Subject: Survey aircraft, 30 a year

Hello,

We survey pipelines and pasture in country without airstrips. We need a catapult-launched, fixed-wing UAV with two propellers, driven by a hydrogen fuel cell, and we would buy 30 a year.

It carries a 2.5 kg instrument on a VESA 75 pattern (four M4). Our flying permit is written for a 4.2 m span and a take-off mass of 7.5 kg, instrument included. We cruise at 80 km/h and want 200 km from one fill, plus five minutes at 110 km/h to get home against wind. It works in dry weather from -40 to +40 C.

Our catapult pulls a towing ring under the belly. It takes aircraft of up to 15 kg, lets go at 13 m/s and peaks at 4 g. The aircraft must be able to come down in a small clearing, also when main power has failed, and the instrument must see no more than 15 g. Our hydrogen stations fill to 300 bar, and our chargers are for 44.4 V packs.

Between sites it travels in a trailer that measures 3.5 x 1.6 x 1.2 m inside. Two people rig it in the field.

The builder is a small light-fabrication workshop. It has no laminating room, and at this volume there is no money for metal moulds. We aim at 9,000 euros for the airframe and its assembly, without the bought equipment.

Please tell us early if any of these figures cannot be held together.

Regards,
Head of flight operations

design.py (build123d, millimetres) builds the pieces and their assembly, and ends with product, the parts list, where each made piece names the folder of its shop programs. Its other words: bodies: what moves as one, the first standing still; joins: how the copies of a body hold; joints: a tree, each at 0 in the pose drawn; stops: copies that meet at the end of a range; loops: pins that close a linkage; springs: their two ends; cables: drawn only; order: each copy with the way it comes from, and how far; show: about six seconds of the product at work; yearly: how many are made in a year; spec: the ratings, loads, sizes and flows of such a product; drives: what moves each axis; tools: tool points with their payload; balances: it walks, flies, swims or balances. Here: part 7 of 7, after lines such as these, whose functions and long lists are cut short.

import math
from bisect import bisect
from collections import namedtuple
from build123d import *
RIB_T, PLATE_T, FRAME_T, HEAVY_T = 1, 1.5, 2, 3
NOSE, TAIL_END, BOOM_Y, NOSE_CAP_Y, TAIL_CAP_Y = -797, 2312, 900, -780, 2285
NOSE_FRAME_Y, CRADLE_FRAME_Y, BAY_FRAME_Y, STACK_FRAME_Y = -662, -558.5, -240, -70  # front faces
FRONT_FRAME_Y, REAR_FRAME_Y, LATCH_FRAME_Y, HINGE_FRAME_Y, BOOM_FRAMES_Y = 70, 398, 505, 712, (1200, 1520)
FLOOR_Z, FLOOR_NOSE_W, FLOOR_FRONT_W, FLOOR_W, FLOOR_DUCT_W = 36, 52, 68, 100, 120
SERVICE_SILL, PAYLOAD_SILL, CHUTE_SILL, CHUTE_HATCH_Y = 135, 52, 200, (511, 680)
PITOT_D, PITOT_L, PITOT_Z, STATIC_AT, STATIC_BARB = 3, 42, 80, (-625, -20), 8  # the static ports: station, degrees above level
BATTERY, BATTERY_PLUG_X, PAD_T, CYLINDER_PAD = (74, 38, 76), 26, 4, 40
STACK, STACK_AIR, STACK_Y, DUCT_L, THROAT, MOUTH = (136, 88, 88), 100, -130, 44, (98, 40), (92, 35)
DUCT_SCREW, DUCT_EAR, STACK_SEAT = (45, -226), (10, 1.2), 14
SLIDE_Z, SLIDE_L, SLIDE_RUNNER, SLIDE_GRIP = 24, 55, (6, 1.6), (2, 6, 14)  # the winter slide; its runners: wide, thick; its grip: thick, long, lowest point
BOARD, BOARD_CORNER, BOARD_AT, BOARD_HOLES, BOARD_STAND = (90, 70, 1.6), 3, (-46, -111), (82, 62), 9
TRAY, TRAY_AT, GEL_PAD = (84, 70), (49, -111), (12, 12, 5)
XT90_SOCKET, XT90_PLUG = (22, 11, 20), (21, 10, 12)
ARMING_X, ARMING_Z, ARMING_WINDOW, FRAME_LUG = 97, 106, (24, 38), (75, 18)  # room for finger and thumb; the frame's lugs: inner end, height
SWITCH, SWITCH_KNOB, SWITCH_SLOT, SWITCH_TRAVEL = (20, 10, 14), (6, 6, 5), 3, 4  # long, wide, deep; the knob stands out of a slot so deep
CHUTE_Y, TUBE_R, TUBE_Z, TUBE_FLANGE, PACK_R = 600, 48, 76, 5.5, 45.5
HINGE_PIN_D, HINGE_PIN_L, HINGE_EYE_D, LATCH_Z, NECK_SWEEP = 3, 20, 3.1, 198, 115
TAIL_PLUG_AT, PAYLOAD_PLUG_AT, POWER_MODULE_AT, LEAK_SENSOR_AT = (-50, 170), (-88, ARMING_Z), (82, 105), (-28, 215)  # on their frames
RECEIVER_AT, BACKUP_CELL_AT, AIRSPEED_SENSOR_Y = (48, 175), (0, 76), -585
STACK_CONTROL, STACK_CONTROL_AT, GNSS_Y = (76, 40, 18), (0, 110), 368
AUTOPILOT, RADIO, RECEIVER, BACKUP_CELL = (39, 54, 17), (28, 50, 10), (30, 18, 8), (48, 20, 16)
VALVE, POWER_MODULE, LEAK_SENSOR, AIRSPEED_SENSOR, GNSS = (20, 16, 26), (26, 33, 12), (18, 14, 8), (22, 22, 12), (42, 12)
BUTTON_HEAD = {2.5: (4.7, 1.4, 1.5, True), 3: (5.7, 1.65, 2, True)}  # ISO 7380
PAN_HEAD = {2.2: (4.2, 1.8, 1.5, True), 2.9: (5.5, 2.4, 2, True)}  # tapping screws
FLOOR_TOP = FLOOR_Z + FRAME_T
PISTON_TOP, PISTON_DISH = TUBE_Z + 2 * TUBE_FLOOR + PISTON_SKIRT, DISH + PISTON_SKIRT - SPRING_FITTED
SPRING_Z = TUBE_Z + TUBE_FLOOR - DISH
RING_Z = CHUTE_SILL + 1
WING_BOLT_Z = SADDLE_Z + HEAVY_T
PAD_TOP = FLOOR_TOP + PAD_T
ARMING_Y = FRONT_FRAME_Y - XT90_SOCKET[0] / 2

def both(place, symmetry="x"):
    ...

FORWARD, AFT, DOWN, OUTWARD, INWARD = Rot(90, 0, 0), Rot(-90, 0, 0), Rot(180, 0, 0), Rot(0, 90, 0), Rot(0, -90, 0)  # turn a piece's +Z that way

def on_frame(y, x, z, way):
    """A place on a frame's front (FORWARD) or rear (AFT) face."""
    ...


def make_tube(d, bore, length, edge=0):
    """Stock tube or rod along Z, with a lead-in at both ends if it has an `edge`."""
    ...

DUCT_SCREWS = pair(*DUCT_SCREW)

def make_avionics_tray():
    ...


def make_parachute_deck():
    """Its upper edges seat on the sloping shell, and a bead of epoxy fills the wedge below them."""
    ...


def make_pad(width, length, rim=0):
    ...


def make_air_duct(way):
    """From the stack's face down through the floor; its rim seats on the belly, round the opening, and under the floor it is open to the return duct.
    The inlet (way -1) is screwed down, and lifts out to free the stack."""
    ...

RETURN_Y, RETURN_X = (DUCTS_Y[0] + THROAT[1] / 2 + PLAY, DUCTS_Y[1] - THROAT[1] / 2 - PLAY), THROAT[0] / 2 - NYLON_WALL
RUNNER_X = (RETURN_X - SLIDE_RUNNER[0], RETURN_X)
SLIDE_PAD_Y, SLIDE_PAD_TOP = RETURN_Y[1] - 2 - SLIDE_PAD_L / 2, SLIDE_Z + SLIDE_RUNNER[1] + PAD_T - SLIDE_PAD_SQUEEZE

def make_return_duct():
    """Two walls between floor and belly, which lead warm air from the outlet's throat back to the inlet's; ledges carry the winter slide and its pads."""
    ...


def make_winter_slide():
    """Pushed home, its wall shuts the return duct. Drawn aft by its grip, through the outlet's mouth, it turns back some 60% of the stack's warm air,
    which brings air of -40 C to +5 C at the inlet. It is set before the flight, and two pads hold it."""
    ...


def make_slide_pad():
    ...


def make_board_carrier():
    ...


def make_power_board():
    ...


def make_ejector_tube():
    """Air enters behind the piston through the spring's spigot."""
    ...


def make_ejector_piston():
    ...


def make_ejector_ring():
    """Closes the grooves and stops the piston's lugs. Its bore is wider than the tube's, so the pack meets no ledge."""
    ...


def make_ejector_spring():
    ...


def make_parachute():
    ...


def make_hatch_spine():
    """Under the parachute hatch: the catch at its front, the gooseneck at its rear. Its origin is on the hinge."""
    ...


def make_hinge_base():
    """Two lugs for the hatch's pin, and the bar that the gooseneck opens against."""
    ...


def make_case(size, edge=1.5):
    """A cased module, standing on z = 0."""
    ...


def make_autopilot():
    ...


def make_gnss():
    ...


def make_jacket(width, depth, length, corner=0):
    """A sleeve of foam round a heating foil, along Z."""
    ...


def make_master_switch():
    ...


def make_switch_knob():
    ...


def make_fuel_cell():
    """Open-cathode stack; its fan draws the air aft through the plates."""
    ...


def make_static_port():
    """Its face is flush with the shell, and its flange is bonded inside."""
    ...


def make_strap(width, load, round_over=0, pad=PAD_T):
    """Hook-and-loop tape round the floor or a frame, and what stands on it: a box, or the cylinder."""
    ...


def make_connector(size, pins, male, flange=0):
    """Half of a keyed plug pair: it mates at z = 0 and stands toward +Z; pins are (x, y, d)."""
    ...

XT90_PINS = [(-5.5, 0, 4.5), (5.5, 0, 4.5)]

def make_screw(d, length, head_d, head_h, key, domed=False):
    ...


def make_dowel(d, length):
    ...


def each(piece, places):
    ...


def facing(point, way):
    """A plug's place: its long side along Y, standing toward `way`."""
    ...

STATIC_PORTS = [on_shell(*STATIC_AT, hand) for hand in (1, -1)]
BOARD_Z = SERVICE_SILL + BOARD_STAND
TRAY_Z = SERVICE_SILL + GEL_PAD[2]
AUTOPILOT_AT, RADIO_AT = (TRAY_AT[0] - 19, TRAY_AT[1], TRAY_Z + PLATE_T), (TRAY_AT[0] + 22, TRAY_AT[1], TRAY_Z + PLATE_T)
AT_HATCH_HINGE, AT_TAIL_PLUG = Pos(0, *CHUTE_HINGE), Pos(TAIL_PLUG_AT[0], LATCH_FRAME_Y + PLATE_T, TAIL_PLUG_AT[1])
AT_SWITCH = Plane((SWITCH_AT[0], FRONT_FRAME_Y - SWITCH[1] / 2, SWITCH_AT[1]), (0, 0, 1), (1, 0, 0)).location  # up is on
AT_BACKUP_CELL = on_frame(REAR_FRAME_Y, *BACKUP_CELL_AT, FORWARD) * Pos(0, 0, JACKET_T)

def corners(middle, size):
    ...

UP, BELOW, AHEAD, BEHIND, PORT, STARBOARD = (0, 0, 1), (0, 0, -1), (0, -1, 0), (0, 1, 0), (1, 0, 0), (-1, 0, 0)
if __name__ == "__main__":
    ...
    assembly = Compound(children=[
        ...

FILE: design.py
        Pos(0, STACK_Y, FLOOR_TOP) * make_pad(FLOOR_W, STACK[1], STACK_SEAT),  # Stack pad-1
        Pos(0, STACK_Y, PAD_TOP) * make_fuel_cell(),  # Fuel cell stack-1
        Pos(0, STACK_Y, FLOOR_Z) * make_strap(FLOOR_W, STACK),  # Stack strap-1
        Pos() * make_air_duct(-1),  # Inlet duct-1
        Pos() * make_air_duct(1),  # Outlet duct-1
        Pos() * make_return_duct(),  # Return duct-1
        Pos(0, RETURN_Y[1], SLIDE_Z) * make_winter_slide(),  # Winter slide-1
        *each(make_slide_pad(), both(Pos(sum(RUNNER_X) / 2, SLIDE_PAD_Y, SLIDE_PAD_TOP - PAD_T))),  # Slide pad
        *each(make_screw(3, 8, *BUTTON_HEAD[3]), [Pos(x, y, FLOOR_TOP + DUCT_EAR[1]) for x, y in DUCT_SCREWS]),  # Duct screw, nylon patch
        on_frame(BAY_FRAME_Y, *STACK_CONTROL_AT, AFT) * make_case(STACK_CONTROL),  # Stack controller-1
        on_frame(BAY_FRAME_Y, *POWER_MODULE_AT, AFT) * make_case(POWER_MODULE),  # Power module-1
        on_frame(STACK_FRAME_Y, *LEAK_SENSOR_AT, FORWARD) * make_case(LEAK_SENSOR),  # Leak sensor-1
        facing((ARMING_X, ARMING_Y, ARMING_Z), STARBOARD) * make_connector(XT90_SOCKET, XT90_PINS, False),  # Arming socket-1
        facing((ARMING_X, ARMING_Y, ARMING_Z), PORT) * make_connector(XT90_PLUG, XT90_PINS, True),  # Arming plug-1
        AT_SWITCH * make_master_switch(),  # Master switch-1
        AT_SWITCH * Pos(SWITCH_TRAVEL / 2, 0, SWITCH[2]) * make_switch_knob(),  # Switch knob-1
        Pos(*BOARD_AT, SERVICE_SILL) * make_board_carrier(),  # Board carrier-1
        Pos(*BOARD_AT, BOARD_Z) * make_power_board(),  # Power board-1
        *each(make_screw(2.9, 9.5, *PAN_HEAD[2.9]), [Pos(x, y, BOARD_Z + BOARD[2]) for x, y in corners(BOARD_AT, BOARD_HOLES)]),  # Board screw
        *each(make_case(GEL_PAD), [Pos(x, y, SERVICE_SILL) for x, y in corners(TRAY_AT, [side - GEL_PAD[0] - 4 for side in TRAY])]),  # Gel pad
        Pos(*TRAY_AT, TRAY_Z) * make_avionics_tray(),  # Avionics tray-1
        Pos(AUTOPILOT_AT) * make_autopilot(),  # Autopilot-1
        Pos(RADIO_AT) * make_case(RADIO),  # Telemetry radio-1
        Pos(0, GNSS_Y, WING_BOLT_Z) * make_gnss(),  # Satellite receiver-1
        on_frame(LATCH_FRAME_Y, *RECEIVER_AT, FORWARD) * make_case(RECEIVER),  # Control receiver-1
        AT_BACKUP_CELL * make_case(BACKUP_CELL),  # Backup cell-1
        AT_BACKUP_CELL * Pos(-BACKUP_CELL[0] / 2, 0, BACKUP_CELL[2] / 2) * OUTWARD * make_jacket(*BACKUP_CELL[::-1]),  # Backup jacket-1
        Pos(0, AIRSPEED_SENSOR_Y, FLOOR_TOP) * make_case(AIRSPEED_SENSOR),  # Airspeed sensor-1
        *each(make_static_port(), STATIC_PORTS),  # Static port
        Pos(0, NOSE, PITOT_Z) * AFT * make_tube(PITOT_D, PITOT_D - 1, PITOT_L),  # Pitot tube-1
        Pos(0, 0, CHUTE_SILL - PLATE_T) * make_parachute_deck(),  # Parachute deck-1
        Pos(0, CHUTE_Y, TUBE_Z) * make_ejector_tube(),  # Ejector tube-1
        Pos(0, CHUTE_Y, SPRING_Z) * make_ejector_spring(),  # Ejector spring-1
        Pos(0, CHUTE_Y, PISTON_TOP) * make_ejector_piston(),  # Ejector piston-1
        Pos(0, CHUTE_Y, RING_Z) * make_ejector_ring(),  # Ejector ring-1
        Pos(0, CHUTE_Y, PISTON_TOP) * make_parachute(),  # Parachute-1
        AT_HATCH_HINGE * make_hatch_spine(),  # Hatch spine-1
        AT_HATCH_HINGE * make_hinge_base(),  # Hinge base-1
        AT_HATCH_HINGE * Pos(-HINGE_PIN_L / 2, 0, 0) * OUTWARD * make_dowel(HINGE_PIN_D, HINGE_PIN_L),  # Hinge pin-1
    ])
